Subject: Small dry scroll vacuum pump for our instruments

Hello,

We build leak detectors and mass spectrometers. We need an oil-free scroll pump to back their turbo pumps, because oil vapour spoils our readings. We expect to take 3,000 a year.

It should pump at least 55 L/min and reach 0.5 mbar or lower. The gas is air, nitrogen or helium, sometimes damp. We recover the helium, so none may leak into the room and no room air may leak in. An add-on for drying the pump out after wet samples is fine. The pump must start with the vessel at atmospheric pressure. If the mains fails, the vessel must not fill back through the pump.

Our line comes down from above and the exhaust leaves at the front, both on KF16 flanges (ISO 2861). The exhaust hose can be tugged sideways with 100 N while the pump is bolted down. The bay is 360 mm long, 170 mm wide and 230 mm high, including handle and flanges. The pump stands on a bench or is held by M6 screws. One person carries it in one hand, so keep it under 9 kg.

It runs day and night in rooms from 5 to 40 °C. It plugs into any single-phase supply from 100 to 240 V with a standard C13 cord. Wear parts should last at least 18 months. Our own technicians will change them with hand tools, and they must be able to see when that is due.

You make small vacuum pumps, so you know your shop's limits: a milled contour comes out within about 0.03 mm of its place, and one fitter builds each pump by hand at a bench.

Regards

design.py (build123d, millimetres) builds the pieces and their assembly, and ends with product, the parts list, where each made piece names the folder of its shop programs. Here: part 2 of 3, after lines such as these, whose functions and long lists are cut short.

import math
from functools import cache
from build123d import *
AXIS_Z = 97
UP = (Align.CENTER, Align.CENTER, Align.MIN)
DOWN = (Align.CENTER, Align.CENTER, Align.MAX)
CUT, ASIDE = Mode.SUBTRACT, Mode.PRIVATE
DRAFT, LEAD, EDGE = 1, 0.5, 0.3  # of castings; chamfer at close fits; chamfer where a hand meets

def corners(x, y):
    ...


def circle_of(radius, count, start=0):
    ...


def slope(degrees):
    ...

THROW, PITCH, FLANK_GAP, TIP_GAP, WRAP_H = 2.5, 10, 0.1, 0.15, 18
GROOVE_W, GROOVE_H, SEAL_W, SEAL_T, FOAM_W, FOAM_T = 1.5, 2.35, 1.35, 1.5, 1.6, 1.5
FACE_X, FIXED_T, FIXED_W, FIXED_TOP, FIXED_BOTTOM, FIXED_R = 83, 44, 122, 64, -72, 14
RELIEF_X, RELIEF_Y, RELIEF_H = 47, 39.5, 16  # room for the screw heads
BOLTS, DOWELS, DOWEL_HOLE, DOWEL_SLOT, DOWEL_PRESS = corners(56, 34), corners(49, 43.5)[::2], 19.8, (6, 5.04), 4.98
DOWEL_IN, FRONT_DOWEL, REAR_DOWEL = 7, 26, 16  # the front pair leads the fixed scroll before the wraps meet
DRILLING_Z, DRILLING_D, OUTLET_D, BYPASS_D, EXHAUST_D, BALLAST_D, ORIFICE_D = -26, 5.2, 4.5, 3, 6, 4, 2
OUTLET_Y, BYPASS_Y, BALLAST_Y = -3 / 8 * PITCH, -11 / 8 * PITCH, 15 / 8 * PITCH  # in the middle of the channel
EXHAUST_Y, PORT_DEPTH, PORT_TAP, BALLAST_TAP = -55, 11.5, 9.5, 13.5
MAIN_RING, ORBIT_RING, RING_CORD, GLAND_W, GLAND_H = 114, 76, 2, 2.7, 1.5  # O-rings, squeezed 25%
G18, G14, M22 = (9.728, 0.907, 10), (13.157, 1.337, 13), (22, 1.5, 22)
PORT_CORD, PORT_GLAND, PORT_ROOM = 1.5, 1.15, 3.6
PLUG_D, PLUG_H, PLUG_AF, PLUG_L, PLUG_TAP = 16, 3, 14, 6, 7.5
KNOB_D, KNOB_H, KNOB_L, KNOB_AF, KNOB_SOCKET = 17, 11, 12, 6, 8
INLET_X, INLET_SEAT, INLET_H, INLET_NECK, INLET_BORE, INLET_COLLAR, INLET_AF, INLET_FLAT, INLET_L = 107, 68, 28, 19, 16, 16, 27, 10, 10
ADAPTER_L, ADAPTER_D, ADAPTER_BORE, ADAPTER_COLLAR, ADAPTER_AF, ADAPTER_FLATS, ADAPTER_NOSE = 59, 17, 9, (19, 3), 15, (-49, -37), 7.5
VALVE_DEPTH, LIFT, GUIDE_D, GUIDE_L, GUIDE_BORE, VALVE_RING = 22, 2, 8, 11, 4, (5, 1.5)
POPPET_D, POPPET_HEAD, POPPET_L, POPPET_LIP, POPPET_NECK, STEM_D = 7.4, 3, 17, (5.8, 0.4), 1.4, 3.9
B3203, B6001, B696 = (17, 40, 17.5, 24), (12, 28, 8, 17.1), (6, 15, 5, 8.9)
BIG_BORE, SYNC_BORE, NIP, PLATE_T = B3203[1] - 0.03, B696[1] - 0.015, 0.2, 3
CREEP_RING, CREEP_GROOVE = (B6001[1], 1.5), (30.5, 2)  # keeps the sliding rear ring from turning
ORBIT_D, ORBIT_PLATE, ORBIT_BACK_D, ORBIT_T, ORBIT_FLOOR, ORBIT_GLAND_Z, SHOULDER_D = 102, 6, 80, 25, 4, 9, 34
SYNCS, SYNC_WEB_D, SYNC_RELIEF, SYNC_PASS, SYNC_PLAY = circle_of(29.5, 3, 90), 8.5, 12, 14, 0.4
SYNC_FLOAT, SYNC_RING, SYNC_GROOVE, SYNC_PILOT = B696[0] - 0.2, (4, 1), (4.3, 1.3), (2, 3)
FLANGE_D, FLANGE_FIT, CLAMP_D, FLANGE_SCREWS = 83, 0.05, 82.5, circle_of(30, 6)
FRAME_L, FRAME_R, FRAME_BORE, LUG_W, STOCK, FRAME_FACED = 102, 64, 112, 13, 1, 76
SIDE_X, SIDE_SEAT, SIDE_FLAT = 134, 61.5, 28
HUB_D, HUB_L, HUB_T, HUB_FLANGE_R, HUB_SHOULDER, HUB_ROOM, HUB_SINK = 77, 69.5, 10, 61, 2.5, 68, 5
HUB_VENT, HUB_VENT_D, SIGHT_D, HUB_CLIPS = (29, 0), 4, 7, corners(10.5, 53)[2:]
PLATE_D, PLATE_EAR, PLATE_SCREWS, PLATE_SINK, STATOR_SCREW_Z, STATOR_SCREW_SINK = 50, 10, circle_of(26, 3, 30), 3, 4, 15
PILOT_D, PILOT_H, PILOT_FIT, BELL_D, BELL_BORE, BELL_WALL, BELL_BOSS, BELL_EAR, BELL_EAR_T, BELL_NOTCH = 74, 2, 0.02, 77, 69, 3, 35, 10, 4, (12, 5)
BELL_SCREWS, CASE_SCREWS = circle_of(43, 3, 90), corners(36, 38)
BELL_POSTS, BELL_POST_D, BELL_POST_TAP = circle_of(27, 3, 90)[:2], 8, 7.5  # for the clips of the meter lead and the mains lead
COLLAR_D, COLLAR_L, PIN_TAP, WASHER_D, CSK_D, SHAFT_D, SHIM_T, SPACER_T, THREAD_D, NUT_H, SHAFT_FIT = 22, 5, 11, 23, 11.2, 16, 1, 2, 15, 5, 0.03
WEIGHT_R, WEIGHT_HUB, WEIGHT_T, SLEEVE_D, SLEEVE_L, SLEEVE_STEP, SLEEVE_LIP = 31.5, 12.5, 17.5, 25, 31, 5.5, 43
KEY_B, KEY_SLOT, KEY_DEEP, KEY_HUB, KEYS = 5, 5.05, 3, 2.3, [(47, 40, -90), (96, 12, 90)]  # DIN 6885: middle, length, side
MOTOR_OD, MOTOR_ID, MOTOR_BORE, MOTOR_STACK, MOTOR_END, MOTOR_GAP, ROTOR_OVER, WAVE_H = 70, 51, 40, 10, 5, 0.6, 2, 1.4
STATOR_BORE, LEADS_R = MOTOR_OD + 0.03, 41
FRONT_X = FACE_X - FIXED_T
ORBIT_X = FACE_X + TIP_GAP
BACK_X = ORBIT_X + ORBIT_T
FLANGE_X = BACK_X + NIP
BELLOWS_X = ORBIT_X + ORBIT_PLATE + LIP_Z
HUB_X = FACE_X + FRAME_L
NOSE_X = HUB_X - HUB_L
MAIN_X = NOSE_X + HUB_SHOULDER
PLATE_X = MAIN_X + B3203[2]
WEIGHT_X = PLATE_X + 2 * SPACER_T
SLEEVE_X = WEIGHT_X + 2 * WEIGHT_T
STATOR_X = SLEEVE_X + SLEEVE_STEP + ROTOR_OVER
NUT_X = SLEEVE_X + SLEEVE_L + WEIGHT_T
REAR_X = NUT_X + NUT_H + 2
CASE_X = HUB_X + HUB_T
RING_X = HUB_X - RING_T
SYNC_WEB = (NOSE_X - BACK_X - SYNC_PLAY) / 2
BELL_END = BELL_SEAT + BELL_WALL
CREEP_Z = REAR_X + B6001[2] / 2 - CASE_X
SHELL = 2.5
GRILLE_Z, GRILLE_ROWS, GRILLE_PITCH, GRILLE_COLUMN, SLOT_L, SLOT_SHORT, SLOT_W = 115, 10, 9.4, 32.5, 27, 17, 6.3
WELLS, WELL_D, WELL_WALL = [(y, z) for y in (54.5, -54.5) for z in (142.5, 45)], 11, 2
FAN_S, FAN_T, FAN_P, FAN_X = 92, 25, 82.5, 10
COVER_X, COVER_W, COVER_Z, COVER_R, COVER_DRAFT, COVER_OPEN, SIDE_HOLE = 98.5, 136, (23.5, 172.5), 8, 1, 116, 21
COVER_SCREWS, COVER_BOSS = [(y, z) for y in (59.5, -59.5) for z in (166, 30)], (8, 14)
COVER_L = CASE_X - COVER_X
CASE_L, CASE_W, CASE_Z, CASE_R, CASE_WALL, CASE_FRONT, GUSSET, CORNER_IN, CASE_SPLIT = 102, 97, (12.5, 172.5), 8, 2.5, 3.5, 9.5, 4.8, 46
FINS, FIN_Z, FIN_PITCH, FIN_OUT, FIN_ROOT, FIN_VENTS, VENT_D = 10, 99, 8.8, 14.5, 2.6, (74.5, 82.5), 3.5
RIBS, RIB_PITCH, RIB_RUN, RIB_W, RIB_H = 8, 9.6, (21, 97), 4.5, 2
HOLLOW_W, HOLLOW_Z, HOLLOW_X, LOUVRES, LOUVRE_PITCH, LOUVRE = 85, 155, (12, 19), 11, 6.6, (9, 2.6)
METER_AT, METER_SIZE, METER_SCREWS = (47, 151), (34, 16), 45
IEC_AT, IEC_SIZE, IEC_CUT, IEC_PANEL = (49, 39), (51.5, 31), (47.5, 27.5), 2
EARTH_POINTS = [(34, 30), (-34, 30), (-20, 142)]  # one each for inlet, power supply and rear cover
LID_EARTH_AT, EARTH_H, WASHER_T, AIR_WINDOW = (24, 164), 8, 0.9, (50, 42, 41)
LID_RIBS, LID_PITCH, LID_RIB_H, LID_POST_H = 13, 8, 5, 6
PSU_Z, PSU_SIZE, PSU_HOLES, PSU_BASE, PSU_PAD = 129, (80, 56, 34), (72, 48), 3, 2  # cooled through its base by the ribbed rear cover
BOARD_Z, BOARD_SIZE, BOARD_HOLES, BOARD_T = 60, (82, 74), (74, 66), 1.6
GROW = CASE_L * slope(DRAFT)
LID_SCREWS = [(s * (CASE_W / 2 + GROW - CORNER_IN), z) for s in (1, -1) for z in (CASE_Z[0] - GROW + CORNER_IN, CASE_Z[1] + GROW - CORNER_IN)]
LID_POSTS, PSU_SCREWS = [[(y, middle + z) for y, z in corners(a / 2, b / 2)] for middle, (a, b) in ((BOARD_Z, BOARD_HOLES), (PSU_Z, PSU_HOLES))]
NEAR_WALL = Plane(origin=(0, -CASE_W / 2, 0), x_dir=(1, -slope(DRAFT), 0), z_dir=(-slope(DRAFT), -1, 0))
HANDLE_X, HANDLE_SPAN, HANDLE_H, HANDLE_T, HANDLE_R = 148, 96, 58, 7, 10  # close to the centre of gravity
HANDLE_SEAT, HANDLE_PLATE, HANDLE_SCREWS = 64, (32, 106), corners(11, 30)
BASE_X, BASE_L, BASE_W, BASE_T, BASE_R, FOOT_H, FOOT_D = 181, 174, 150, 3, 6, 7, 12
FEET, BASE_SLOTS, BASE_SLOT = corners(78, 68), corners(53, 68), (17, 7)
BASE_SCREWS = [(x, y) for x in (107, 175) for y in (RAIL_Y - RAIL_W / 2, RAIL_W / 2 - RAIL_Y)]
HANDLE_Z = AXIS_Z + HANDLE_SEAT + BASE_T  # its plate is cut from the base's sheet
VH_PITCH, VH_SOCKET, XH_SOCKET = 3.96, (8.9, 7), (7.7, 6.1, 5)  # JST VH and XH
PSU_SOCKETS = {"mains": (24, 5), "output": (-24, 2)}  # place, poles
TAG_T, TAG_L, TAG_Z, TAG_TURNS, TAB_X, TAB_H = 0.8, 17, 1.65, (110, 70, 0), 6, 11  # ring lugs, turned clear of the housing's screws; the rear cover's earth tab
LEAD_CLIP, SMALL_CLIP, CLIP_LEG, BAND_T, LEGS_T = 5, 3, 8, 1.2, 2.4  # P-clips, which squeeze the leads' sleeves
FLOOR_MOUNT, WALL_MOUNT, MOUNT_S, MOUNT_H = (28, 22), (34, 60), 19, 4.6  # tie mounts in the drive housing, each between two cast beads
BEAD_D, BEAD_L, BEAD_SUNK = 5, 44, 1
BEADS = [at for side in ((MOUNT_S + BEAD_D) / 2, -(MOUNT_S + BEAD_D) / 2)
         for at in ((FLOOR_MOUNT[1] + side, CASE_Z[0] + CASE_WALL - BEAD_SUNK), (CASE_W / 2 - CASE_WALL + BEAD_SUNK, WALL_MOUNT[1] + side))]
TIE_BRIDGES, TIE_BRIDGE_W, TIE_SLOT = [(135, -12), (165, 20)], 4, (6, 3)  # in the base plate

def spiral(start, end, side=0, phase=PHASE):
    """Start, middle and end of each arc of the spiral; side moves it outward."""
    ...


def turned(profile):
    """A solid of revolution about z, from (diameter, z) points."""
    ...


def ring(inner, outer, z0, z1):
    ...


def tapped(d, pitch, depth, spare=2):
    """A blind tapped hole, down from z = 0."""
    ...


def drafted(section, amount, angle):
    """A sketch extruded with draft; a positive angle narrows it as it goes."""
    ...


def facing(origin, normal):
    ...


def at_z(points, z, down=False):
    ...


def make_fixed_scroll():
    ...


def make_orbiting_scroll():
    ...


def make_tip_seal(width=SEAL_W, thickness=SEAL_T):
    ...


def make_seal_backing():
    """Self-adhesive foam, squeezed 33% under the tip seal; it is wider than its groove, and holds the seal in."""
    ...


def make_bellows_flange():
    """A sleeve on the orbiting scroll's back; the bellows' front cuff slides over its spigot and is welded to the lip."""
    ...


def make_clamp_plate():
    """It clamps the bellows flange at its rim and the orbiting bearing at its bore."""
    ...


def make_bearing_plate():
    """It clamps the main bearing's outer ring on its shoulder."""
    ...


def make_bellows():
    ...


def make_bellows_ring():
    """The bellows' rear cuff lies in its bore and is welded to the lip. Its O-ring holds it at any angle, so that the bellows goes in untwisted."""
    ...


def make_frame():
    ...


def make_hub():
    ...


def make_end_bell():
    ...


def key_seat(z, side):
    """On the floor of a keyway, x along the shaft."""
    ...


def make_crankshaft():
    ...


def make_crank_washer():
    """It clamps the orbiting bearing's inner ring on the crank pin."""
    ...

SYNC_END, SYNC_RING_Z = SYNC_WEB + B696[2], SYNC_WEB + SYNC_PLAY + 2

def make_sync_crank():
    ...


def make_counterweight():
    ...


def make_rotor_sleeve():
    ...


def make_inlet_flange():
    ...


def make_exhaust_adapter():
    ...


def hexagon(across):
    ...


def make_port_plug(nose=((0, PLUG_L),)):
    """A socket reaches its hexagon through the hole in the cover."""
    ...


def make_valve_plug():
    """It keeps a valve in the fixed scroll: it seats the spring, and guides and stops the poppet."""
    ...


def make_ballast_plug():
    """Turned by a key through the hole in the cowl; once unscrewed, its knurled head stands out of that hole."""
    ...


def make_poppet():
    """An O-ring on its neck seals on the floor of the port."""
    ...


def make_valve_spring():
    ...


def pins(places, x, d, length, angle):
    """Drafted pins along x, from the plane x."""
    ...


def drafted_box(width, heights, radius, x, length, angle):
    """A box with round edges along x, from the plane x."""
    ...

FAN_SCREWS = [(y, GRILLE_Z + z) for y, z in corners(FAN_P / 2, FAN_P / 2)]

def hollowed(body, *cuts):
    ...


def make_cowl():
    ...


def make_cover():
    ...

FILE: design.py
def hollow_profile(wall):
    """Side view of the louvred hollow behind the cover, or of what lies one wall under it."""
    (foot, head), top = HOLLOW_X, CASE_Z[1]
    lean, shift = (head - foot) / (top - HOLLOW_Z), wall * 1.07
    with BuildSketch(Plane.XZ, mode=ASIDE) as profile:
        Polygon((-1, HOLLOW_Z - wall - 0.1 * (wall > 0)), (foot + shift - lean * wall, HOLLOW_Z - wall + 0.5), (head + shift + 6 * lean, top + 6), (-1, top + 6), align=None)
    return profile.sketch


def behind_flange(side):
    """What lies behind one ear of the housing's flange, whose back has draft."""
    with BuildPart() as beyond:
        with BuildSketch(Plane.XY.offset(-AXIS_Z)):
            Polygon(*[(x, side * y) for x, y in ((CASE_FRONT + 0.4, CASE_SPLIT), (CASE_FRONT - 0.6, 100), (CASE_L, 100), (CASE_L, CASE_SPLIT))][::side], align=None)
        extrude(amount=4 * AXIS_Z, dir=(0, 0, 1))
    return beyond.part


@cache
def housing_parts():
    """Outside, room, openings from the front, and windows in the finned wall."""
    (low, high), shrink = CASE_Z, COVER_L * slope(COVER_DRAFT)
    with BuildPart() as body:
        add(drafted_box(COVER_W - 2 * shrink, (COVER_Z[0] + shrink, COVER_Z[1] - shrink), COVER_R - shrink, 0, CASE_FRONT + 2, -1))
        add([behind_flange(s) for s in (1, -1)], mode=CUT)
        add(drafted_box(CASE_W, CASE_Z, CASE_R, 0, CASE_L, -DRAFT))
        with BuildSketch(NEAR_WALL.offset(-0.5), mode=ASIDE) as fins:
            with Locations((CASE_L / 2 + 2, FIN_Z)), GridLocations(0, FIN_PITCH, 1, FINS):
                Rectangle(CASE_L, FIN_ROOT)
        add(drafted(fins.sketch, FIN_OUT + 0.5, 1.8))
        split(bisect_by=Plane.YZ.offset(CASE_L), keep=Keep.BOTTOM)
        fillet([e for e in body.edges() if e.length > CASE_L - 5 and abs(NEAR_WALL.to_local_coords(e.center()).Z) < 0.01 and abs(e.center().Z - FIN_Z) < 45], 0.6)
        with BuildSketch(Plane(origin=(0, 0, high - 0.5), x_dir=(1, 0, slope(DRAFT)), z_dir=(-slope(DRAFT), 0, 1)), mode=ASIDE) as ribs:
            with Locations((sum(RIB_RUN) / 2, 0)), GridLocations(0, RIB_PITCH, 1, RIBS):
                SlotOverall(RIB_RUN[1] - RIB_RUN[0], RIB_W)
        add(drafted(ribs.sketch, RIB_H + 0.5, 25))
    with BuildPart() as room:
        with BuildSketch(Plane.YZ.offset(CASE_FRONT), mode=ASIDE) as section:
            with Locations((0, (low + high) / 2)):
                Rectangle(CASE_W - 2 * CASE_WALL + 2 * CASE_FRONT * slope(DRAFT), high - low - 2 * CASE_WALL + 2 * CASE_FRONT * slope(DRAFT))
            chamfer(section.vertices(), GUSSET)
            fillet(section.vertices(), 3)
        add(drafted(section.sketch, CASE_L - CASE_FRONT, -DRAFT))
        extrude(hollow_profile(CASE_WALL), amount=CASE_W, both=True, mode=CUT)
        add(pins(EARTH_POINTS, EARTH_H, 9, -EARTH_H, -3) + pins(BEADS, 0, BEAD_D, BEAD_L, DRAFT), mode=CUT)
    with BuildPart() as openings:
        extrude(hollow_profile(0), amount=CASE_W, both=True)
        add(drafted_box(HOLLOW_W, (HOLLOW_Z - 10, high + 10), 1, -1, 30, 1.5), mode=Mode.INTERSECT)
        with BuildSketch(Plane.YZ.offset(HOLLOW_X[0] - 1), mode=ASIDE) as louvres:
            with Locations((0, HOLLOW_Z + 2 + LOUVRE[0] / 2)), GridLocations(LOUVRE_PITCH, 0, LOUVRES, 1):
                SlotOverall(*LOUVRE, rotation=90)
        add(drafted(louvres.sketch, 10, 2))
        with BuildSketch(Plane.YZ.offset(-0.5), mode=ASIDE) as window:  # for the end bell and the cooling air
            with Locations((0, AXIS_Z)):
                Circle(BELL_D / 2 + 2)
                for x, y in BELL_SCREWS:
                    SlotCenterPoint((0.8 * x, 0.8 * y), (x, y), BELL_EAR + 2)
            with Locations((0, AIR_WINDOW[2] + 5)):
                RectangleRounded(AIR_WINDOW[0], AIR_WINDOW[1] + 10, 5)
        add(drafted(window.sketch, CASE_FRONT + 1, 3))
        add(pins(COVER_SCREWS + [(y, AXIS_Z + z) for y, z in CASE_SCREWS], -0.5, 5, CASE_FRONT + 1.5, 2))
    with BuildPart() as windows:
        with BuildSketch(NEAR_WALL.offset(-CASE_WALL - 0.5), mode=ASIDE) as cutouts:
            with Locations(METER_AT):
                RectangleRounded(METER_SIZE[0] + 0.4, METER_SIZE[1] + 0.4, 0.8)
                with GridLocations(METER_SCREWS, 0, 2, 1):
                    Circle(3.4 / 2)
            with Locations(IEC_AT):
                RectangleRounded(*IEC_CUT, 2)
            with Locations(*[(x, FIN_Z) for x in FIN_VENTS]), GridLocations(0, FIN_PITCH, 1, FINS - 1):
                Circle(VENT_D / 2)
        add(drafted(cutouts.sketch, CASE_WALL + 1, -2.5))
        with BuildSketch(NEAR_WALL.offset(IEC_PANEL - CASE_WALL), mode=ASIDE) as recess:  # thins the wall for the module's snaps
            with Locations(IEC_AT):
                RectangleRounded(IEC_SIZE[0] + 0.4, IEC_SIZE[1] + 0.4, 3.2)
        add(drafted(recess.sketch, 1, -2.5))
    return body.part, room.part, openings.part, windows.part


def make_drive_housing():
    with BuildPart() as housing:
        add(hollowed(*housing_parts()))
        with Locations(*[facing((CASE_L, y, z), (1, 0, 0)) for y, z in LID_SCREWS]):
            add(tapped(3, 0.5, 7.5, 1.5), mode=CUT)
        with Locations(*[facing((EARTH_H, y, z), (1, 0, 0)) for y, z in EARTH_POINTS]):
            Hole(4 / 2, EARTH_H + 1)  # tapped M4
    return housing.part


@cache
def rear_cover_casting():
    low, high = CASE_Z[0] - GROW, CASE_Z[1] + GROW
    with BuildPart() as lid:
        add(drafted_box(CASE_W + 2 * GROW + 0.6, (low - 0.3, high + 0.3), CASE_R + GROW, 0, CASE_WALL, 2))
        with BuildSketch(Plane.YZ.offset(CASE_WALL), mode=ASIDE) as ribs:
            for k in range(LID_RIBS):
                with Locations(((k - LID_RIBS // 2) * LID_PITCH, (low + high) / 2)):
                    SlotOverall(high - low - (20 if k in (0, LID_RIBS - 1) else 1), 2.2, rotation=90)
        add(drafted(ribs.sketch, LID_RIB_H, 3))
        add(pins(LID_POSTS, 0, 7, -LID_POST_H, 2) + pins([LID_EARTH_AT], 0, 9, -EARTH_H, 2))
        add(drafted_box(PSU_SIZE[0], (PSU_Z - PSU_SIZE[1] / 2, PSU_Z + PSU_SIZE[1] / 2), 2, 0, -PSU_PAD, 5))
        with BuildSketch(Plane.YZ.offset(CASE_WALL), mode=ASIDE) as vents:
            with Locations((0, BOARD_Z)), GridLocations(LID_PITCH, 0, 8, 1):
                SlotOverall(56, 3, rotation=90)
            with Locations(*LID_SCREWS):
                Circle(3.8 / 2)
        add(drafted(vents.sketch, -CASE_WALL, 3), mode=CUT)
    return lid.part


def make_rear_cover():
    with BuildPart() as lid:
        add(rear_cover_casting())
        with Locations(*[facing((-LID_POST_H, y, z), (-1, 0, 0)) for y, z in LID_POSTS]):
            add(tapped(3, 0.5, 5.5, 1), mode=CUT)
        with Locations(*[facing((-PSU_PAD, y, z), (-1, 0, 0)) for y, z in PSU_SCREWS]):
            Hole(3 / 2, PSU_PAD + CASE_WALL)  # tapped M3
        with Locations(facing((-EARTH_H, *LID_EARTH_AT), (-1, 0, 0))):
            add(tapped(4, 0.7, 7.5, 1), mode=CUT)
    return lid.part


@cache
def handle_casting():
    with BuildSketch() as hoop:
        RectangleRounded(HANDLE_SPAN + HANDLE_T, 2 * HANDLE_H, HANDLE_R)
        RectangleRounded(HANDLE_SPAN - HANDLE_T, 2 * (HANDLE_H - HANDLE_T), HANDLE_R - HANDLE_T, mode=CUT)
        split(bisect_by=Plane.ZX.offset(-STOCK / 2))
    with BuildPart() as handle:
        add(drafted(hoop.sketch, HANDLE_T / 2, 2))
        mirror(about=Plane.XY)
        fillet([e for k in (0, -1) for e in handle.edges().group_by(Axis.Z)[k] if e.center().Y > 1], 1.2)
    return handle.part


def make_handle():
    with BuildPart() as handle:
        add(handle_casting())
        split(bisect_by=Plane.ZX)
        with Locations(*[facing((s * HANDLE_SPAN / 2, 0, 0), (0, -1, 0)) for s in (1, -1)]):
            add(tapped(4, 0.7, 10), mode=CUT)
    return handle.part


def make_handle_plate():
    """It carries the handle on the frame's two top fins."""
    with BuildPart() as plate:
        with BuildSketch():
            RectangleRounded(*HANDLE_PLATE, 3)
            with GridLocations(0, HANDLE_SPAN, 1, 2):
                Circle(4.5 / 2, mode=CUT)
            with Locations(*HANDLE_SCREWS):
                Circle(4.5 / 2, mode=CUT)
        extrude(amount=BASE_T)
    return plate.part


def make_base_plate():
    with BuildPart() as base:
        with BuildSketch():
            RectangleRounded(BASE_L, BASE_W, BASE_R)
            with Locations(*BASE_SLOTS):
                SlotOverall(*BASE_SLOT, mode=CUT)
            with Locations(*FEET):
                Circle(4.5 / 2, mode=CUT)
            with Locations(*[(x - BASE_X, y) for x, y in BASE_SCREWS]):
                Circle(5.5 / 2, mode=CUT)
            with Locations(*[(x - BASE_X, y) for x, y in TIE_BRIDGES]), GridLocations(0, TIE_BRIDGE_W + TIE_SLOT[1], 1, 2):
                SlotOverall(*TIE_SLOT, mode=CUT)
        extrude(amount=BASE_T)
    return base.part


def make_inverter_board():
    """Its controller's firmware, which holds 3300 rpm and limits current and heat, is loaded at the test stand."""
    with BuildPart() as board:
        with BuildSketch():
            Rectangle(*BOARD_SIZE)
            with GridLocations(*BOARD_HOLES, 2, 2):
                Circle(3.2 / 2, mode=CUT)
        extrude(amount=BOARD_T)
    return board.part


# Bought parts


@cache
def make_screw(kind, d, length):
    """Kind: cap (ISO 4762), button (ISO 7380) or tapping (pan head)."""
    head, high, crown, point = {"cap": (1.7 * d, d, 0.4, 0.12 * d), "button": (1.9 * d, 0.55 * d, 0.4 * d, 0.12 * d), "tapping": (1.9 * d, 0.83 * d, 0.4 * d, 0.4 * d)}[kind]
    with BuildPart() as screw:
        add(turned([(0, -length), (d - 2 * point, -length), (d, point * (1 + (kind == "tapping")) - length), (d, 0), (head, 0), (head, high), (0, high)]))
        fillet(screw.edges().group_by(Axis.Z)[-1], crown)
        with BuildSketch(Plane.XY.offset(high)):
            RegularPolygon(0.4 * d if kind == "cap" else 0.3 * d, 6, major_radius=False)
        extrude(amount=-high / 2, mode=CUT)
    return screw.part


def make_lock_nut():
    with BuildPart() as nut:
        with BuildSketch():
            RegularPolygon(3.5, 6, major_radius=False)
        extrude(amount=3.2)
        add(turned([(0, 3.2), (6.6, 3.2), (6.6, 4.4), (5.6, 5), (0, 5)]))
        Hole(2)
    return nut.part


def make_o_ring(bore, cord):
    return Torus((bore + cord) / 2, cord / 2)


def make_bearing(size):
    """Inner and outer ring."""
    bore, outside, width, middle = size
    return ring(bore, middle, 0, width), ring(middle + 0.1, outside, 0, width)


def make_dowel(length):
    return turned([(0, 0), (4, 0), (5, 0.5), (5, length - 0.5), (4, length), (0, length)])


def make_socket_screw(profile, across):
    with BuildPart() as screw:
        add(turned([(0, profile[0][1]), *profile, (0, 0)]))
        with BuildSketch():
            add(hexagon(across))
        extrude(amount=-2, mode=CUT)
    return screw.part


def make_key(length):
    with BuildPart() as key:
        with BuildSketch():
            SlotOverall(length, KEY_B)
        extrude(amount=KEY_B)
    return key.part


def make_shaft_nut():
    with BuildPart() as nut:
        add(ring(THREAD_D, 25, 0, NUT_H))
        with PolarLocations(12.5, 4):
            Box(4, 4, NUT_H, align=UP, mode=CUT)
    return nut.part


def make_wave_washer():
    wave = (WAVE_H - 0.3) / 2
    rims = [Edge.make_spline([(x, y, wave + wave * math.cos(3 * math.atan2(y, x))) for x, y in circle_of(d / 2, 36)], periodic=True) for d in (23, 27.6)]
    with BuildPart() as washer:
        extrude(Face.make_surface_from_curves(*rims), amount=0.3, dir=(0, 0, 1))
    return washer.part


def make_motor_stator():
    """Stack, end windings, Hall board and the sleeve in which the leads, laced to the winding, leave it sideways."""
    top = MOTOR_STACK + MOTOR_END
    with BuildPart() as stator:
        add([ring(MOTOR_ID, MOTOR_OD, 0, MOTOR_STACK), ring(MOTOR_ID + 2.6, MOTOR_OD - 4, -MOTOR_END, top), ring(MOTOR_ID + 1, MOTOR_OD - 6, top, top + 2.5)])
        with Locations((0, -LEADS_R, top + 0.5)):
            Box(BELL_NOTCH[0] - 1, 11, 4, align=(Align.CENTER, Align.MIN, Align.CENTER))
    return stator.part


def make_motor_rotor():
    return ring(MOTOR_BORE, MOTOR_ID - 2 * MOTOR_GAP, -ROTOR_OVER, MOTOR_STACK + ROTOR_OVER)


def make_fan_frame():
    """With closed corners, which bear the long screws."""
    with BuildPart() as frame:
        with BuildSketch(Plane.XY, Plane.XY.offset(FAN_T - 4)):
            RectangleRounded(FAN_S, FAN_S, 4)
        extrude(amount=4)
        Cylinder(FAN_S / 2 - 0.2, FAN_T, align=UP)
        with GridLocations(FAN_P, FAN_P, 2, 2):
            Cylinder(3.6, FAN_T, align=UP)
            Hole(4.3 / 2)
        Hole(88.2 / 2)
        Cylinder(37 / 2, 3, align=UP)
        with PolarLocations(31, 4):
            Box(28, 4.2, 3, align=UP)
    return frame.part


def make_fan_rotor():
    with BuildPart() as blade:
        for radius, lean in ((17.9, 48), (45, 28)):
            half = 9.5 / math.sin(math.radians(lean))
            with BuildSketch(Plane((radius, 0, 14), (0, 1, slope(lean)), (1, 0, 0))):
                with BuildLine():
                    ThreePointArc((-half, 0), (0, 0.14 * half + 1.1), (half, 0))
                    ThreePointArc((half, 0), (0, 0.14 * half), (-half, 0))
                make_face()
        loft()
        Cylinder(43, FAN_T, align=UP, mode=Mode.INTERSECT)
    with BuildPart() as rotor:
        add(ring(0, 37, 3.4, FAN_T - 0.5))
        with PolarLocations(0, 7):
            add(blade.part)
    return rotor.part


ROCKER_X, FUSE_X, SOCKET_X, IEC_T, IEC_BEHIND = -14, -0.3, 13.5, 3, 24


def make_mains_module():
    """IEC 60320 C14 inlet, the drawer of its 5 x 20 fuse (T 3.15 A, in the live pole) and the well of the rocker."""
    blades = [(SOCKET_X - 2, -7), (SOCKET_X - 2, 7), (SOCKET_X + 2, 0)]
    with BuildPart() as module:
        with BuildSketch():
            RectangleRounded(*IEC_SIZE, 3)
        extrude(amount=IEC_T)
        with BuildSketch():
            RectangleRounded(IEC_CUT[0] - 0.4, IEC_CUT[1] - 0.4, 2.3)
        extrude(amount=-IEC_BEHIND)
        with BuildSketch(Plane.XY.offset(IEC_T)):
            with Locations((SOCKET_X, 0)):
                Polygon((-8.3, -12.3), (3.3, -12.3), (8.3, -7.3), (8.3, 7.3), (3.3, 12.3), (-8.3, 12.3), align=None)
        extrude(amount=-16.5, mode=CUT)
        with Locations(*at_z(blades, IEC_T - 17)):
            Box(4, 2, 15.5, align=UP)
        with Locations(*at_z(blades + [(ROCKER_X + x, y) for x, y in corners(3.5, 4)], -IEC_BEHIND)):
            Box(4.8, 0.8, 16)
        with Locations((ROCKER_X, 0, IEC_T)):
            Box(13, 19.2, 18, mode=CUT)
        with BuildSketch(Plane.XY.offset(IEC_T)):
            for x, wide in ((ROCKER_X, 18), (FUSE_X, 9)):
                with Locations((x, 0)):
                    Rectangle(wide, 25)
                    Rectangle(wide - 1.4, 23.6, mode=CUT)
        extrude(amount=-1, mode=CUT)
        with BuildSketch(Plane.XZ):
            for s in (1, -1):
                edge = IEC_CUT[0] / 2
                Polygon((s * (edge - 0.5), -IEC_PANEL - 0.1), (s * (edge + 0.7), -IEC_PANEL - 0.1), (s * (edge - 0.5), -IEC_PANEL - 7), align=None)
        extrude(amount=4, both=True)
    return module.part


def make_rocker():
    with BuildPart() as rocker:
        with BuildSketch(Plane.YZ):
            Polygon((-8.8, 3.2), (-8.2, -3), (8.2, -3), (8.8, 3.2), (0, 1.8), align=None)
        extrude(amount=6.3, both=True)
    return Pos(ROCKER_X, 0, IEC_T - 1) * Rot(-9, 0, 0) * rocker.part


METER_GLASS, METER_BEHIND = (27, 9, 1), 16.5


def make_hour_meter():
    with BuildPart() as meter:
        with Locations((0, 0, 1.5)):
            Box(*METER_SIZE, METER_BEHIND + 1.5, align=DOWN)
            fillet(meter.edges().filter_by(Axis.Z), 0.8)
            Box(*METER_GLASS[:2], 1.5, align=DOWN, mode=CUT)
        with BuildSketch(Plane.XY.offset(-CASE_WALL)):
            SlotCenterToCenter(METER_SCREWS, 7)
            with GridLocations(METER_SCREWS, 0, 2, 1):
                Circle(3 / 2, mode=CUT)
        extrude(amount=-6)
        with Locations((0, 0, -METER_BEHIND)):
            Box(*XH_SOCKET, align=UP, mode=CUT)
    return meter.part


def make_meter_glass():
    return Box(*METER_GLASS, align=UP)


def make_power_supply():
    """Potted on an aluminium base, which lies on the rear cover with heat-sink paste."""
    with BuildPart() as supply:
        Box(*PSU_SIZE, align=UP)
        with Locations((0, 0, PSU_BASE)), GridLocations(*PSU_HOLES, 2, 2):
            Box(9, 9, PSU_SIZE[2], align=UP, mode=CUT)
            Hole(3.2 / 2)
        for x, poles in PSU_SOCKETS.values():
            with Locations((x, 0, PSU_SIZE[2])):
                Box(poles * VH_PITCH + 0.4, *VH_SOCKET, align=DOWN, mode=CUT)
    return supply.part


def make_earth_tag():
    with BuildPart() as tag:
        with BuildSketch():
            Circle(4)
            Rectangle(9, 3, align=(Align.MIN, Align.CENTER))
            Circle(4.3 / 2, mode=CUT)
        extrude(amount=TAG_T)
        with Locations((TAG_L - 5, 0, TAG_Z)):
            Cylinder(2.15, 10, rotation=(0, 90, 0))
    return tag.part


def make_earth_tab():
    """Blade 6.3 x 0.8, IEC 61210."""
    with BuildPart() as tab:
        with BuildSketch():
            Circle(4)
            Rectangle(TAB_X, 6.3, align=(Align.MIN, Align.CENTER))
            Circle(4.3 / 2, mode=CUT)
        extrude(amount=TAG_T)
        with Locations((TAB_X, 0)):
            Box(TAG_T, 6.3, TAB_H, align=UP)
    return tab.part


def make_spring_washer():
    with BuildPart() as washer:
        add(ring(4.6, 7.6, 0, WASHER_T))
        Box(4, 0.3, 2, align=(Align.MIN, Align.CENTER, Align.CENTER), mode=CUT)
    return washer.part


def clip_place(seat, d):
    """Where a P-clip lies, from the foot of its screw."""
    return seat * Pos(CLIP_LEG + d / 2, 0) * Rot(0, 0, 180)


def make_lead_clip(d):
    """Drawn screwed shut."""
    screw = CLIP_LEG + d / 2
    with BuildPart() as clip:
        with BuildSketch(Plane.XZ):
            Rectangle(screw + 5, LEGS_T, align=(Align.MIN, Align.MIN))
            with Locations((0, d / 2 + BAND_T)):
                Circle(d / 2 + BAND_T)
                Circle(d / 2, mode=CUT)
        extrude(amount=5, both=True)
        fillet(clip.edges().filter_by(Axis.Z).group_by(Axis.X)[-1], 4)
        with Locations((screw, 0)):
            Hole(4.4 / 2)
    return clip.part


def make_tie_mount():
    """The lead lies along x; the tie passes under the bridge."""
    with BuildPart() as mount:
        with BuildSketch():
            RectangleRounded(MOUNT_S, MOUNT_S, 2)
        extrude(amount=1.8)
        Box(8, 5, MOUNT_H, align=UP)
        with Locations((0, 0, 1.8)):
            Box(4, 5, 1.6, align=UP, mode=CUT)
    return mount.part


def make_foot_stud():
    return turned([(0, -1.5), (FOOT_D - 2, -1.5), (FOOT_D - 2, 0), (4, 0), (4, 8.1), (3.2, 8.5), (0, 8.5)])


def make_foot_rubber():
    with BuildPart() as foot:
        Cylinder(FOOT_D / 2, FOOT_H, align=DOWN)
        fillet(foot.edges().group_by(Axis.Z)[0], 4.5)
        Cylinder(FOOT_D / 2 - 1, 1.5, align=DOWN, mode=CUT)
    return foot.part


def on_shaft(x, y=0, z=0, turn=0):
    """A piece's z along the shaft, at y and z from the shaft's axis."""
    return Location(Plane(origin=(x, y, AXIS_Z + z), x_dir=(0, 1, 0), z_dir=(1, 0, 0))) * Rot(0, 0, turn)


def ahead(x, y, z):
    return facing((x, y, z), (-1, 0, 0))


def behind(x, y, z):
    return facing((x, y, z), (1, 0, 0))


def on_wall(x, z):
    return Pos(CASE_X, 0, 0) * Location(NEAR_WALL) * Pos(x, z)


if __name__ == "__main__":
    LID_X = CASE_X + CASE_L
    POST_X = LID_X - LID_POST_H
    EXHAUST_Z = AXIS_Z + EXHAUST_Y
    inlet_seat = Location(Plane(origin=(INLET_X, 0, AXIS_Z + INLET_SEAT), x_dir=(0, 1, 0), z_dir=(0, 0, -1)))
    plug_seats = [Location(Plane(origin=at, x_dir=across, z_dir=way)) for at, across, way in (
        ((FACE_X + DRILLING_Z, 0, AXIS_Z + FIXED_TOP), (1, 0, 0), (0, 0, -1)), ((SIDE_X, -SIDE_SEAT, AXIS_Z), (1, 0, 0), (0, 1, 0)),
        ((FACE_X + DRILLING_Z, 0, AXIS_Z + FIXED_BOTTOM), (1, 0, 0), (0, 0, 1)), ((FRONT_X, 0, AXIS_Z + BYPASS_Y), (0, 1, 0), (1, 0, 0)))]
    valve_seats = plug_seats[2:]
    in_gland = Pos(0, 0, PORT_GLAND / 2)
    board_seat, supply_seat = [Location(Plane(origin=(x, 0, z), x_dir=(0, -1, 0), z_dir=(-1, 0, 0))) for x, z in ((POST_X, BOARD_Z), (LID_X - PSU_PAD, PSU_Z))]
    fan_seat = Location(Plane(origin=(FAN_X + FAN_T, 0, GRILLE_Z), x_dir=(0, -1, 0), z_dir=(-1, 0, 0)))
    earth_seats = [on_shaft(CASE_X + EARTH_H, y, z - AXIS_Z, turn) for (y, z), turn in zip(EARTH_POINTS, TAG_TURNS)]
    tab_seat = Location(Plane(origin=(LID_X - EARTH_H, *LID_EARTH_AT), x_dir=(0, -1, 0), z_dir=(-1, 0, 0)))
    iec_seat = on_wall(*IEC_AT) * Pos(0, 0, IEC_PANEL - CASE_WALL)
    motor_clip, fan_clip = [on_shaft(CASE_X, *at) for at in HUB_CLIPS]
    meter_clip, mains_clip = [on_shaft(CASE_X + BELL_END, *at, turn) for at, turn in zip(BELL_POSTS, (0, 210))]
    floor_mount = Pos(CASE_X, 0, CASE_Z[0] + CASE_WALL) * Rot(0, DRAFT, 0) * Pos(*FLOOR_MOUNT)
    wall_mount = Pos(CASE_X, CASE_W / 2 - CASE_WALL, 0) * Rot(90, DRAFT, 0) * Pos(*WALL_MOUNT)
    big_inner, big_outer = make_bearing(B3203)
    rear_inner, rear_outer = make_bearing(B6001)
    sync_inner, sync_outer = make_bearing(B696)
    big_seats = [on_shaft(FLANGE_X - B3203[2], 0, THROW), on_shaft(MAIN_X)]
    sync_seats = [on_shaft(x, y, z + lift) for x, lift in ((BACK_X - B696[2], THROW), (NOSE_X, 0)) for y, z in SYNCS]
    crank_seats = [on_shaft(BACK_X + SYNC_WEB, y, z) for y, z in SYNCS]
    washer_seat = ahead(FLANGE_X - B3203[2], 0, AXIS_Z + THROW)
    seal, backing, weight, sync, poppet, valve_plug = make_tip_seal(), make_seal_backing(), make_counterweight(), make_sync_crank(), make_poppet(), make_valve_plug()
    m3, m4, m5 = make_screw("button", 3, 6), make_screw("button", 4, 10), make_screw("button", 5, 14)
    feet = [Pos(BASE_X + x, y, FOOT_H) for x, y in FEET]

    assembly = Compound(children=[
        on_shaft(FACE_X) * make_frame(),  # Frame-1
        on_shaft(FACE_X) * make_fixed_scroll(),  # Fixed scroll-1
        on_shaft(ORBIT_X, 0, THROW) * make_orbiting_scroll(),  # Orbiting scroll-1
        on_shaft(ORBIT_X - SEAL_T, turn=180) * seal,  # Tip seal-1
        on_shaft(FACE_X - WRAP_H, 0, THROW) * seal,  # Tip seal-2
        on_shaft(FACE_X - GROOVE_H, turn=180) * backing,  # Seal backing-1
        on_shaft(ORBIT_X - WRAP_H + GROOVE_H - FOAM_T, 0, THROW) * backing,  # Seal backing-2
        on_shaft(ORBIT_X + ORBIT_PLATE, 0, THROW) * make_bellows_flange(),  # Bellows flange-1
        on_shaft(FLANGE_X, 0, THROW) * make_clamp_plate(),  # Clamp plate-1
        on_shaft(BELLOWS_X, 0, THROW) * make_bellows(),  # Bellows-1

        on_shaft(RING_X) * make_bellows_ring(),  # Bellows ring-1
        on_shaft(HUB_X) * make_hub(),  # Hub-1
        on_shaft(CASE_X) * make_end_bell(),  # End bell-1
        on_shaft(MAIN_X) * make_crankshaft(),  # Crankshaft-1
        washer_seat * make_crank_washer(),  # Crank washer-1
        on_shaft(PLATE_X) * make_bearing_plate(),  # Bearing plate-1
        *[seat * sync for seat in crank_seats],  # Sync crank
        *[on_shaft(x, turn=side) * weight for x, side in ((WEIGHT_X, -90), (WEIGHT_X + WEIGHT_T, -90), (SLEEVE_X + SLEEVE_L, 90))],  # Counterweight
        on_shaft(SLEEVE_X, turn=-90) * make_rotor_sleeve(),  # Rotor sleeve-1
        inlet_seat * make_inlet_flange(),  # Inlet flange-1
        on_shaft(FRONT_X, 0, EXHAUST_Y) * make_exhaust_adapter(),  # Exhaust adapter-1
        *[seat * Pos(0, 0, VALVE_DEPTH) * poppet for seat in valve_seats],  # Valve poppet
        *[seat * Pos(0, 0, GUIDE_L) * make_valve_spring() for seat in valve_seats],  # Valve spring
        *[seat * valve_plug for seat in valve_seats],  # Valve plug
        plug_seats[0] * make_ballast_plug(),  # Ballast plug-1
        plug_seats[1] * make_port_plug(),  # Port plug-1
        make_cowl(),  # Cowl-1
        Pos(COVER_X, 0, 0) * make_cover(),  # Cover-1
        Pos(CASE_X, 0, 0) * make_drive_housing(),  # Drive housing-1
        Pos(LID_X, 0, 0) * make_rear_cover(),  # Rear cover-1
        on_shaft(HANDLE_X, 0, HANDLE_Z - AXIS_Z) * make_handle(),  # Handle-1
        Pos(HANDLE_X, 0, HANDLE_Z - BASE_T) * make_handle_plate(),  # Handle plate-1
        Pos(BASE_X, 0, FOOT_H) * make_base_plate(),  # Base plate-1
        board_seat * make_inverter_board(),  # Inverter board-1
        *[seat * big_inner for seat in big_seats],  # Crank bearing inner ring
        *[seat * big_outer for seat in big_seats],  # Crank bearing outer ring
        on_shaft(REAR_X) * rear_inner,  # Rear bearing inner ring-1
        on_shaft(REAR_X) * rear_outer,  # Rear bearing outer ring-1
        *[seat * sync_inner for seat in sync_seats],  # Sync bearing inner ring
        *[seat * sync_outer for seat in sync_seats],  # Sync bearing outer ring
        on_shaft(MAIN_X - SHIM_T) * ring(17, 24, 0, SHIM_T),  # Shim ring-1
        *[on_shaft(PLATE_X + k * SPACER_T) * ring(17, 24, 0, SPACER_T) for k in (0, 1)],  # Spacer ring
        on_shaft(MAIN_X) * key_seat(KEYS[0][0], KEYS[0][2]) * make_key(KEYS[0][1]),  # Long key-1
        on_shaft(MAIN_X) * key_seat(KEYS[1][0], KEYS[1][2]) * make_key(KEYS[1][1]),  # Short key-1
        on_shaft(NUT_X) * make_shaft_nut(),  # Shaft nut, thread lock-1
        on_shaft(REAR_X + B6001[2]) * make_wave_washer(),  # Wave washer-1
        on_shaft(STATOR_X) * make_motor_stator(),  # Motor stator-1
        on_shaft(STATOR_X) * make_motor_rotor(),  # Motor rotor-1
        *[on_shaft(x - GLAND_H / 2) * make_o_ring(MAIN_RING, RING_CORD) for x in (FACE_X, RING_X)],  # Main O-ring
        on_shaft(ORBIT_X + ORBIT_GLAND_Z + GLAND_W / 2, 0, THROW) * make_o_ring(ORBIT_RING, RING_CORD),  # Flange O-ring-1
        *[seat * Pos(0, 0, SYNC_RING_Z) * make_o_ring(*SYNC_RING) for seat in crank_seats],  # Sync O-ring
        on_shaft(CASE_X + CREEP_Z) * make_o_ring(*CREEP_RING),  # Bell O-ring-1
        *[seat * Pos(0, 0, VALVE_DEPTH - POPPET_NECK / 2) * make_o_ring(*VALVE_RING) for seat in valve_seats],  # Valve O-ring
        inlet_seat * in_gland * make_o_ring(M22[2], PORT_CORD),  # Inlet O-ring-1
        on_shaft(FRONT_X, 0, EXHAUST_Y) * in_gland * make_o_ring(G14[2], PORT_CORD),  # Exhaust O-ring-1
        *[seat * in_gland * make_o_ring(G18[2], PORT_CORD) for seat in plug_seats],  # Plug O-ring
        *[on_shaft(FACE_X + DOWEL_IN - FRONT_DOWEL, y, z) * make_dowel(FRONT_DOWEL) for y, z in DOWELS],  # Dowel
        *[on_shaft(HUB_X - DOWEL_IN, y, z) * make_dowel(REAR_DOWEL) for y, z in DOWELS],  # Hub dowel
        fan_seat * make_fan_frame(),  # Fan frame-1
        fan_seat * make_fan_rotor(),  # Fan rotor-1
        iec_seat * make_mains_module(),  # Mains module-1
        iec_seat * make_rocker(),  # Rocker-1
        on_wall(*METER_AT) * make_hour_meter(),  # Hour meter-1
        on_wall(*METER_AT) * make_meter_glass(),  # Meter glass-1
        supply_seat * make_power_supply(),  # Power supply-1
        *[seat * make_earth_tag() for seat in earth_seats],  # Earth tag
        tab_seat * make_earth_tab(),  # Earth tab-1
        *[seat * Pos(0, 0, TAG_T) * make_spring_washer() for seat in (*earth_seats, tab_seat)],  # Earth washer
        *[clip_place(seat, LEAD_CLIP) * make_lead_clip(LEAD_CLIP) for seat in (motor_clip, mains_clip)],  # Lead clip
        *[clip_place(seat, SMALL_CLIP) * make_lead_clip(SMALL_CLIP) for seat in (fan_clip, meter_clip)],  # Small clip
        *[seat * make_tie_mount() for seat in (floor_mount, wall_mount)],  # Tie mount
        *[place * make_foot_stud() for place in feet],  # Foot stud
        *[place * make_foot_rubber() for place in feet],  # Foot rubber
        *[place * Pos(0, 0, BASE_T) * make_lock_nut() for place in feet],  # Foot nut
        *[ahead(FRONT_X + RELIEF_H, y, AXIS_Z + z) * make_screw("cap", 5, 40) for y, z in BOLTS],  # Scroll screw
        washer_seat * Pos(0, 0, PLATE_T) * make_socket_screw([(4, -12), (5, -11.5), (5, -3.1), (CSK_D, 0)], 3),  # Crank screw, thread lock-1
        *[ahead(NOSE_X + PLATE_SINK, y, AXIS_Z + z) * make_screw("button", 4, 20) for y, z in PLATE_SCREWS],  # Plate screw, thread lock
        facing((HUB_X + STATOR_SCREW_Z, MOTOR_OD / 2 + 10, AXIS_Z), (0, 1, 0)) * make_socket_screw([(3, -10), (4, -9.5), (4, 0)], 2),  # Stator screw, thread lock-1
        *[behind(FLANGE_X + PLATE_T, y, AXIS_Z + THROW + z) * m4 for y, z in FLANGE_SCREWS],  # Flange screw, thread lock
        *[behind(CASE_X - HUB_SINK, y, AXIS_Z + z) * m5 for y, z in BOLTS],  # Hub screw, thread lock
        *[behind(CASE_X + BELL_EAR_T, y, AXIS_Z + z) * m4 for y, z in BELL_SCREWS],  # Bell screw, thread lock
        *[behind(CASE_X + CASE_FRONT, y, AXIS_Z + z) * m4 for y, z in CASE_SCREWS],  # Housing screw, thread lock
        *[ahead(FRONT_X - SHELL, y, z) * m4 for y, z in WELLS],  # Cowl screw, nylon patch
        *[facing((HANDLE_X, s * HANDLE_SPAN / 2, HANDLE_Z - BASE_T), (0, 0, -1)) * make_screw("button", 4, 12) for s in (1, -1)],  # Handle screw, thread lock
        *[Pos(HANDLE_X + x, y, HANDLE_Z) * m4 for x, y in HANDLE_SCREWS],  # Handle plate screw, thread lock
        *[facing((x, y, FOOT_H), (0, 0, -1)) * make_screw("button", 5, 10) for x, y in BASE_SCREWS],  # Base screw, thread lock
        *[behind(CASE_X + CASE_FRONT + 0.22, y, z) * make_screw("tapping", 4.2, 16) for y, z in COVER_SCREWS],  # Cover screw
        *[behind(FAN_X + FAN_T, y, z) * make_screw("tapping", 3.5, 32) for y, z in FAN_SCREWS],  # Fan screw
        *[behind(LID_X + CASE_WALL, y, z) * make_screw("button", 3, 8) for y, z in LID_SCREWS],  # Rear cover screw, thread lock
        *[on_wall(METER_AT[0] + s * METER_SCREWS / 2, METER_AT[1]) * make_screw("button", 3, 8) for s in (1, -1)],  # Meter screw
        *[ahead(POST_X - BOARD_T, y, z) * m3 for y, z in LID_POSTS],  # Board screw, thread lock
        *[ahead(LID_X - PSU_PAD - PSU_BASE, y, z) * make_screw("button", 3, 8) for y, z in PSU_SCREWS],  # Supply screw, thread lock
        *[seat * Pos(0, 0, TAG_T + WASHER_T) * make_screw("button", 4, 8) for seat in (*earth_seats, tab_seat)],  # Earth screw
        *[seat * Pos(0, 0, LEGS_T) * make_screw("button", 4, 8) for seat in (motor_clip, fan_clip, mains_clip, meter_clip)],  # Clip screw, thread lock
    ])

    def made(name, material, finish, **more):
        return {name: {"folder": name.lower().replace(" ", "_"), "material": material, "finish": finish, **more}}

    def bought(unit, material, finish, grams, **more):
        return {"bought": unit, "material": material, "finish": finish, "grams": grams, **more}

    def thread(d, pitch, start, end, male=False):
        return {"male": male, "d": d, "pitch": pitch, "from": list(start), "to": list(end)}

    def nipple(size, length):
        return [thread(*size[:2], (0, 0, round(1.5 * size[1], 1)), (0, 0, length), male=True)]

    def copies(name, *numbers):
        return [f"{name}-{k}" for k in (range(1, numbers[0] + 1) if len(numbers) == 1 else numbers)]

    def put(names, way, travel=40):
        return {"put": [names] if isinstance(names, str) else names, "from": way, "travel": travel}

    def bearing(name, k=1):
        return [f"{name} bearing inner ring-{k}", f"{name} bearing outer ring-{k}"]

    def point(place, *at):
        return [round(v, 2) for v in (place * Pos(*at)).position]

    def heading(place, *way):
        return [round(v, 3) for v in (place * Pos(*way)).position - place.position]

    def socket(copy, kind, place, out=1, **more):
        """A plug or terminal that comes off along the z of its place."""
        return {"on": copy, "by": kind, "at": point(place, 0, 0, 0), "out": heading(place, 0, 0, out), "row": heading(place, 1, 0, 0), **more}

    def tab(x, y):
        """A fully insulated receptacle on the mains module."""
        return socket("Mains module-1", "spade 4.8", iec_seat * Pos(x, y, -IEC_BEHIND - 8), -1, after="Mains module-1")

    def header(name, **more):
        x, poles = PSU_SOCKETS[name]
        return socket("Power supply-1", f"JST VH {poles}", supply_seat * Pos(x, 0, PSU_SIZE[2]), **more)

    def on_board(ref, **more):
        return {"board": "Inverter board-1", "ref": ref, **more}

    def lug(k):
        seat = earth_seats[k - 1]
        return {"on": f"Earth screw-{k}", "drawn": f"Earth tag-{k}", "by": "ring M4", "at": point(seat, TAG_L, 0, TAG_Z), "out": heading(seat, 1, 0, 0), "row": AFT}

    def in_clip(copy, seat, d):
        return {"by": copy, "at": point(clip_place(seat, d), 0, 0, BAND_T + d / 2), "along": heading(seat, 0, 1, 0), "after": copy}

    def on_mount(copy, seat, d):
        return {"tie": copy, "at": point(seat, 0, 0, MOUNT_H + d / 2), "along": AFT, "after": "Housing screw, thread lock-1"}

    def sleeved(*via, cover="sleeve"):
        return {"via": list(via), "cover": cover}

    def pair(start, end, size, amps):
        return [["+48V", f"{start}.1", f"{end}.1", f"{size} red", amps], ["GND", f"{start}.2", f"{end}.2", f"{size} black", amps]]

    def clipped(k):
        """Each clip is shut round its lead and screwed down."""
        return [put(name, AFT, 70) for name in (f"Lead clip-{k}", f"Clip screw, thread lock-{2 * k - 1}", f"Small clip-{k}", f"Clip screw, thread lock-{2 * k}")]

    def dowels(z):
        return [(x, y, z) for x, y in DOWELS]

    def pinned(places):
        return [{"at": list(at), "size": "H7", "position": 0.025} for at in places]

    def seated(places):
        return [{"at": list(at), "size": "JS6", "position": 0.03} for at in places]

    def flanks(end, width, position):
        """Each quarter turn of both flanks; with both scrolls at their limits, 0.02 is left of the anodised flanks' gap."""
        return [{"at": [round(arc[1].X, 3), round(arc[1].Y, 3), -WRAP_H / 2], "size": [-0.02, 0.02], "position": position} for s in (1, -1) for arc in spiral(0, end, s * width / 2)]

    def drawing(datums, *features):
        return {"general": "ISO 2768-mK", "datums": [list(at) for at in datums], "features": list(features)}

    FORE, AFT, NEAR, FAR, ABOVE, BELOW = [-1, 0, 0], [1, 0, 0], [0, -1, 0], [0, 1, 0], [0, 0, 1], [0, 0, -1]
    CRANK_BEARING, MOTOR = "double-row angular contact ball bearing 3203-2RS, 17 x 40 x 17.5, C3", "frameless torque motor 70 x 10, bore 40, 0.75 N m, 48 V, Hall sensors"
    FAN, MAINS = "axial fan 92 x 92 x 25, 48 V 2.9 W, 87 m3/h", "IEC appliance inlet with two-pole switch and fuse, C14, 10 A 250 V, snap-in"
    METER, FOOT = "LCD hour meter 48 V 0.1 W, 34 x 16", "rubber foot with stud 12 x 7, M4 x 8.5, 5 kg"
    SCREWS = {"Scroll screw": "ISO4762 M5x40", "Flange screw, thread lock": "ISO7380 M4x10", "Hub screw, thread lock": "ISO7380 M5x14",
              "Bell screw, thread lock": "ISO7380 M4x10", "Housing screw, thread lock": "ISO7380 M4x10", "Cowl screw, nylon patch": "ISO7380 M4x10",
              "Handle screw, thread lock": "ISO7380 M4x12", "Handle plate screw, thread lock": "ISO7380 M4x10", "Base screw, thread lock": "ISO7380 M5x10", "Cover screw": "TAPPING 4.2x16",
              "Fan screw": "TAPPING 3.5x32", "Rear cover screw, thread lock": "ISO7380 M3x8", "Meter screw": "ISO7380 M3x8", "Board screw, thread lock": "ISO7380 M3x6",
              "Earth screw": "ISO7380 M4x8", "Clip screw, thread lock": "ISO7380 M4x8", "Foot nut": "ISO10511 M4", "Dowel": f"ISO2338 5x{FRONT_DOWEL}",
              "Hub dowel": f"ISO2338 5x{REAR_DOWEL}", "Crank screw, thread lock": "ISO10642 M5x12", "Plate screw, thread lock": "ISO7380 M4x20",
              "Stator screw, thread lock": "ISO4026 M4x10", "Supply screw, thread lock": "ISO7380 M3x8"}
    O_RINGS = {"Main": (MAIN_RING, RING_CORD), "Flange": (ORBIT_RING, RING_CORD), "Inlet": (M22[2], PORT_CORD), "Exhaust": (G14[2], PORT_CORD), "Plug": (G18[2], PORT_CORD),
               "Valve": VALVE_RING, "Sync": SYNC_RING, "Bell": CREEP_RING}
    VALVES = [(k, name, seat) for k, (name, seat) in enumerate(zip(("check valve", "bypass valve"), valve_seats), 1)]
    SYNC_PLACES = list(enumerate(SYNCS, 1))
    GAS_PATH = ["Inlet flange-1", "Frame-1", "Bellows-1", "Bellows flange-1", "Bellows ring-1", "Orbiting scroll-1", "Fixed scroll-1", *copies("Tip seal", 2),
                *copies("Seal backing", 2), "Ballast plug-1", "Port plug-1", *copies("Plug O-ring", 4), *copies("Main O-ring", 2), "Flange O-ring-1", "Inlet O-ring-1",
                *[name for part in ("poppet", "O-ring", "spring", "plug") for name in copies(f"Valve {part}", 2)]]
    LEADS_X, FAN_PLUG = STATOR_X + MOTOR_STACK + MOTOR_END + 0.5, [102, 4, FOOT_H + BASE_T + 3.5]
    LIVE, NEUTRAL, EARTH = [f"0.75 mm2 {colour}" for colour in ("brown", "blue", "green-yellow")]
    MAINS_A, BUS_A, PHASE_A, SENSOR_A, FAN_A, METER_A = 1.8, 3.3, 3.4, 0.02, 0.06, 0.002  # at full load on 100 V
    SENSORS = [("+12V", "red"), ("GND", "black"), ("HALL_U", "yellow"), ("HALL_V", "orange"), ("HALL_W", "violet"), ("WINDING", "white")]

    product = {
        "name": "Dry scroll vacuum pump",
        "yearly": 3000,
        "pieces": {
            **made("Frame", "aluminium A356", "aluminium"),  # helium tested one by one, in place of impregnating its pores
            **made("Hub", "aluminium A356", "aluminium"),
            **made("Fixed scroll", "aluminium 6061-T6", "dark grey anodised aluminium"),
            **made("Orbiting scroll", "aluminium 6061-T6", "dark grey anodised aluminium"),
            **made("Tip seal", "PTFE slideway liner", "tan plastic"),  # filled PTFE with an etched back, for the foam's adhesive; the filler is polyimide
            **made("Seal backing", "foam", "white foam"),  # microcellular urethane
            **made("Bellows flange", "stainless steel 316L", "stainless steel"),
            **made("Bellows", "stainless steel 316L", "stainless steel"),
            **made("Bellows ring", "stainless steel 316L", "stainless steel"),
            **made("Clamp plate", "mild steel S235", "zinc steel"),
            **made("Bearing plate", "mild steel S235", "zinc steel"),
            **made("Crank washer", "free-cutting steel 11SMnPb30", "blackened steel"),
            **made("End bell", "aluminium A380", "aluminium"),
            **made("Crankshaft", "alloy steel 42CrMo4", "blackened steel"),
            **made("Sync crank", "steel C45", "blackened steel"),
            **made("Counterweight", "sintered steel", "blackened steel"),
            **made("Rotor sleeve", "free-cutting steel 11SMnPb30", "blackened steel"),
            **made("Inlet flange", "aluminium 6061-T6", "aluminium", threads=nipple(M22, INLET_L)),
            **made("Exhaust adapter", "stainless steel 304", "stainless steel", threads=nipple(G14, ADAPTER_NOSE)),
            **made("Port plug", "aluminium 6061-T6", "aluminium", threads=nipple(G18, PLUG_L)),
            **made("Ballast plug", "aluminium 6061-T6", "aluminium", threads=nipple(G18, KNOB_L)),
            **made("Valve plug", "aluminium 6061-T6", "aluminium", threads=nipple(G18, PLUG_L)),
            **made("Valve poppet", "PTFE", "white plastic"),
            **made("Valve spring", "stainless steel 304", "stainless steel"),
            **made("Cowl", "PC-ABS V0", "white plastic"),
            **made("Cover", "PC-ABS V0", "white plastic"),
            **made("Drive housing", "aluminium A380", "aluminium"),
            **made("Rear cover", "aluminium A380", "aluminium"),
            **made("Handle", "aluminium A380", "black paint"),
            **made("Handle plate", "aluminium 5052-H32", "aluminium"),
            **made("Base plate", "aluminium 5052-H32", "aluminium"),
            **made("Inverter board", "FR4", "green circuit board"),
            **{name: {"bought": size, "finish": "stainless steel"} for name, size in SCREWS.items()},
            **{f"{name} O-ring": {"bought": f"ORING {bore}x{cord}", "material": "rubber FKM"} for name, (bore, cord) in O_RINGS.items()},
            **{f"{name} bearing {side} ring": {"bought": f"BEARING {size}"} for name, size in (("Rear", 6001), ("Sync", 696)) for side in ("inner", "outer")},
            "Crank bearing inner ring": bought(CRANK_BEARING, "bearing steel 100Cr6", "steel", 31),
            "Crank bearing outer ring": bought(CRANK_BEARING, "bearing steel 100Cr6", "steel", 65),
            "Shim ring": bought("shim ring 17 x 24 x 1, steel, DIN 988", "steel strip", "steel", 1.8),  # picked from 0.7 to 1.3 thick
            "Spacer ring": bought("shim ring 17 x 24 x 2, steel, DIN 988", "steel strip", "steel", 3.5),
            "Long key": bought("parallel key DIN6885 A 5 x 5 x 40, steel C45", "steel C45", "steel", 7.6),
            "Short key": bought("parallel key DIN6885 A 5 x 5 x 12, steel C45", "steel C45", "steel", 2.1),
            "Shaft nut, thread lock": bought("slotted shaft nut DIN 981 KM2, M15x1", "steel", "steel", 10, threads=[thread(THREAD_D, 1, (0, 0, 0), (0, 0, NUT_H))]),
            "Wave washer": bought("wave spring washer for bearing 6001, 27.6 x 23 x 0.3, 40 N", "spring steel", "steel", 0.4, flexible=True),
            "Motor stator": bought(MOTOR, "laminated silicon steel and copper", "copper", 195),
            "Motor rotor": bought(MOTOR, "steel ring with neodymium magnets", "nickel", 72),
            "Fan frame": bought(FAN, "pbt, glass-filled", "black plastic", 50),
            "Fan rotor": bought(FAN, "pbt, glass-filled", "black plastic", 34),
            "Mains module": bought(MAINS, "pa6", "black plastic", 27),
            "Rocker": bought(MAINS, "pc", "black plastic", 1.5),
            "Hour meter": bought(METER, "abs", "black plastic", 14, threads=[
                thread(3, 0.5, (x, 0, -CASE_WALL), (x, 0, -CASE_WALL - 6)) for x in (METER_SCREWS / 2, -METER_SCREWS / 2)]),
            "Meter glass": bought(METER, "glass", "#77867b plastic", 1),
            "Power supply": bought("baseplate-cooled power supply 100 to 240 V to 48 V, 200 W to 85 C at the base, 80 x 56 x 34", "aluminium", "aluminium", 280),
            "Earth tag": bought("ring cable lug M4, 1 mm2", "copper, tinned", "tin", 0.6),
            "Earth washer": bought("spring lock washer M4, DIN 127 B, 4.1 x 7.6 x 0.9", "zinc steel", "zinc steel", 0.2),
            "Earth tab": bought("screw-on flat tab 6.3 x 0.8, angled, M4", "brass, tinned", "tin", 0.8),
            **{f"{name} clip": bought(f"nylon P-clip {d} mm, 10 wide, M4, black", "pa6", "black plastic", 0.6) for name, d in (("Lead", LEAD_CLIP), ("Small", SMALL_CLIP))},
            "Tie mount": bought("cable tie mount 19 x 19, acrylic adhesive to 100 C", "pa66", "black plastic", 0.8),
            "Foot stud": bought(FOOT, "zinc steel", "zinc steel", 1.7, threads=[thread(4, 0.7, (0, 0, 0), (0, 0, 8.5), male=True)]),
            "Foot rubber": bought(FOOT, "rubber", "black rubber", 0.7),
        },
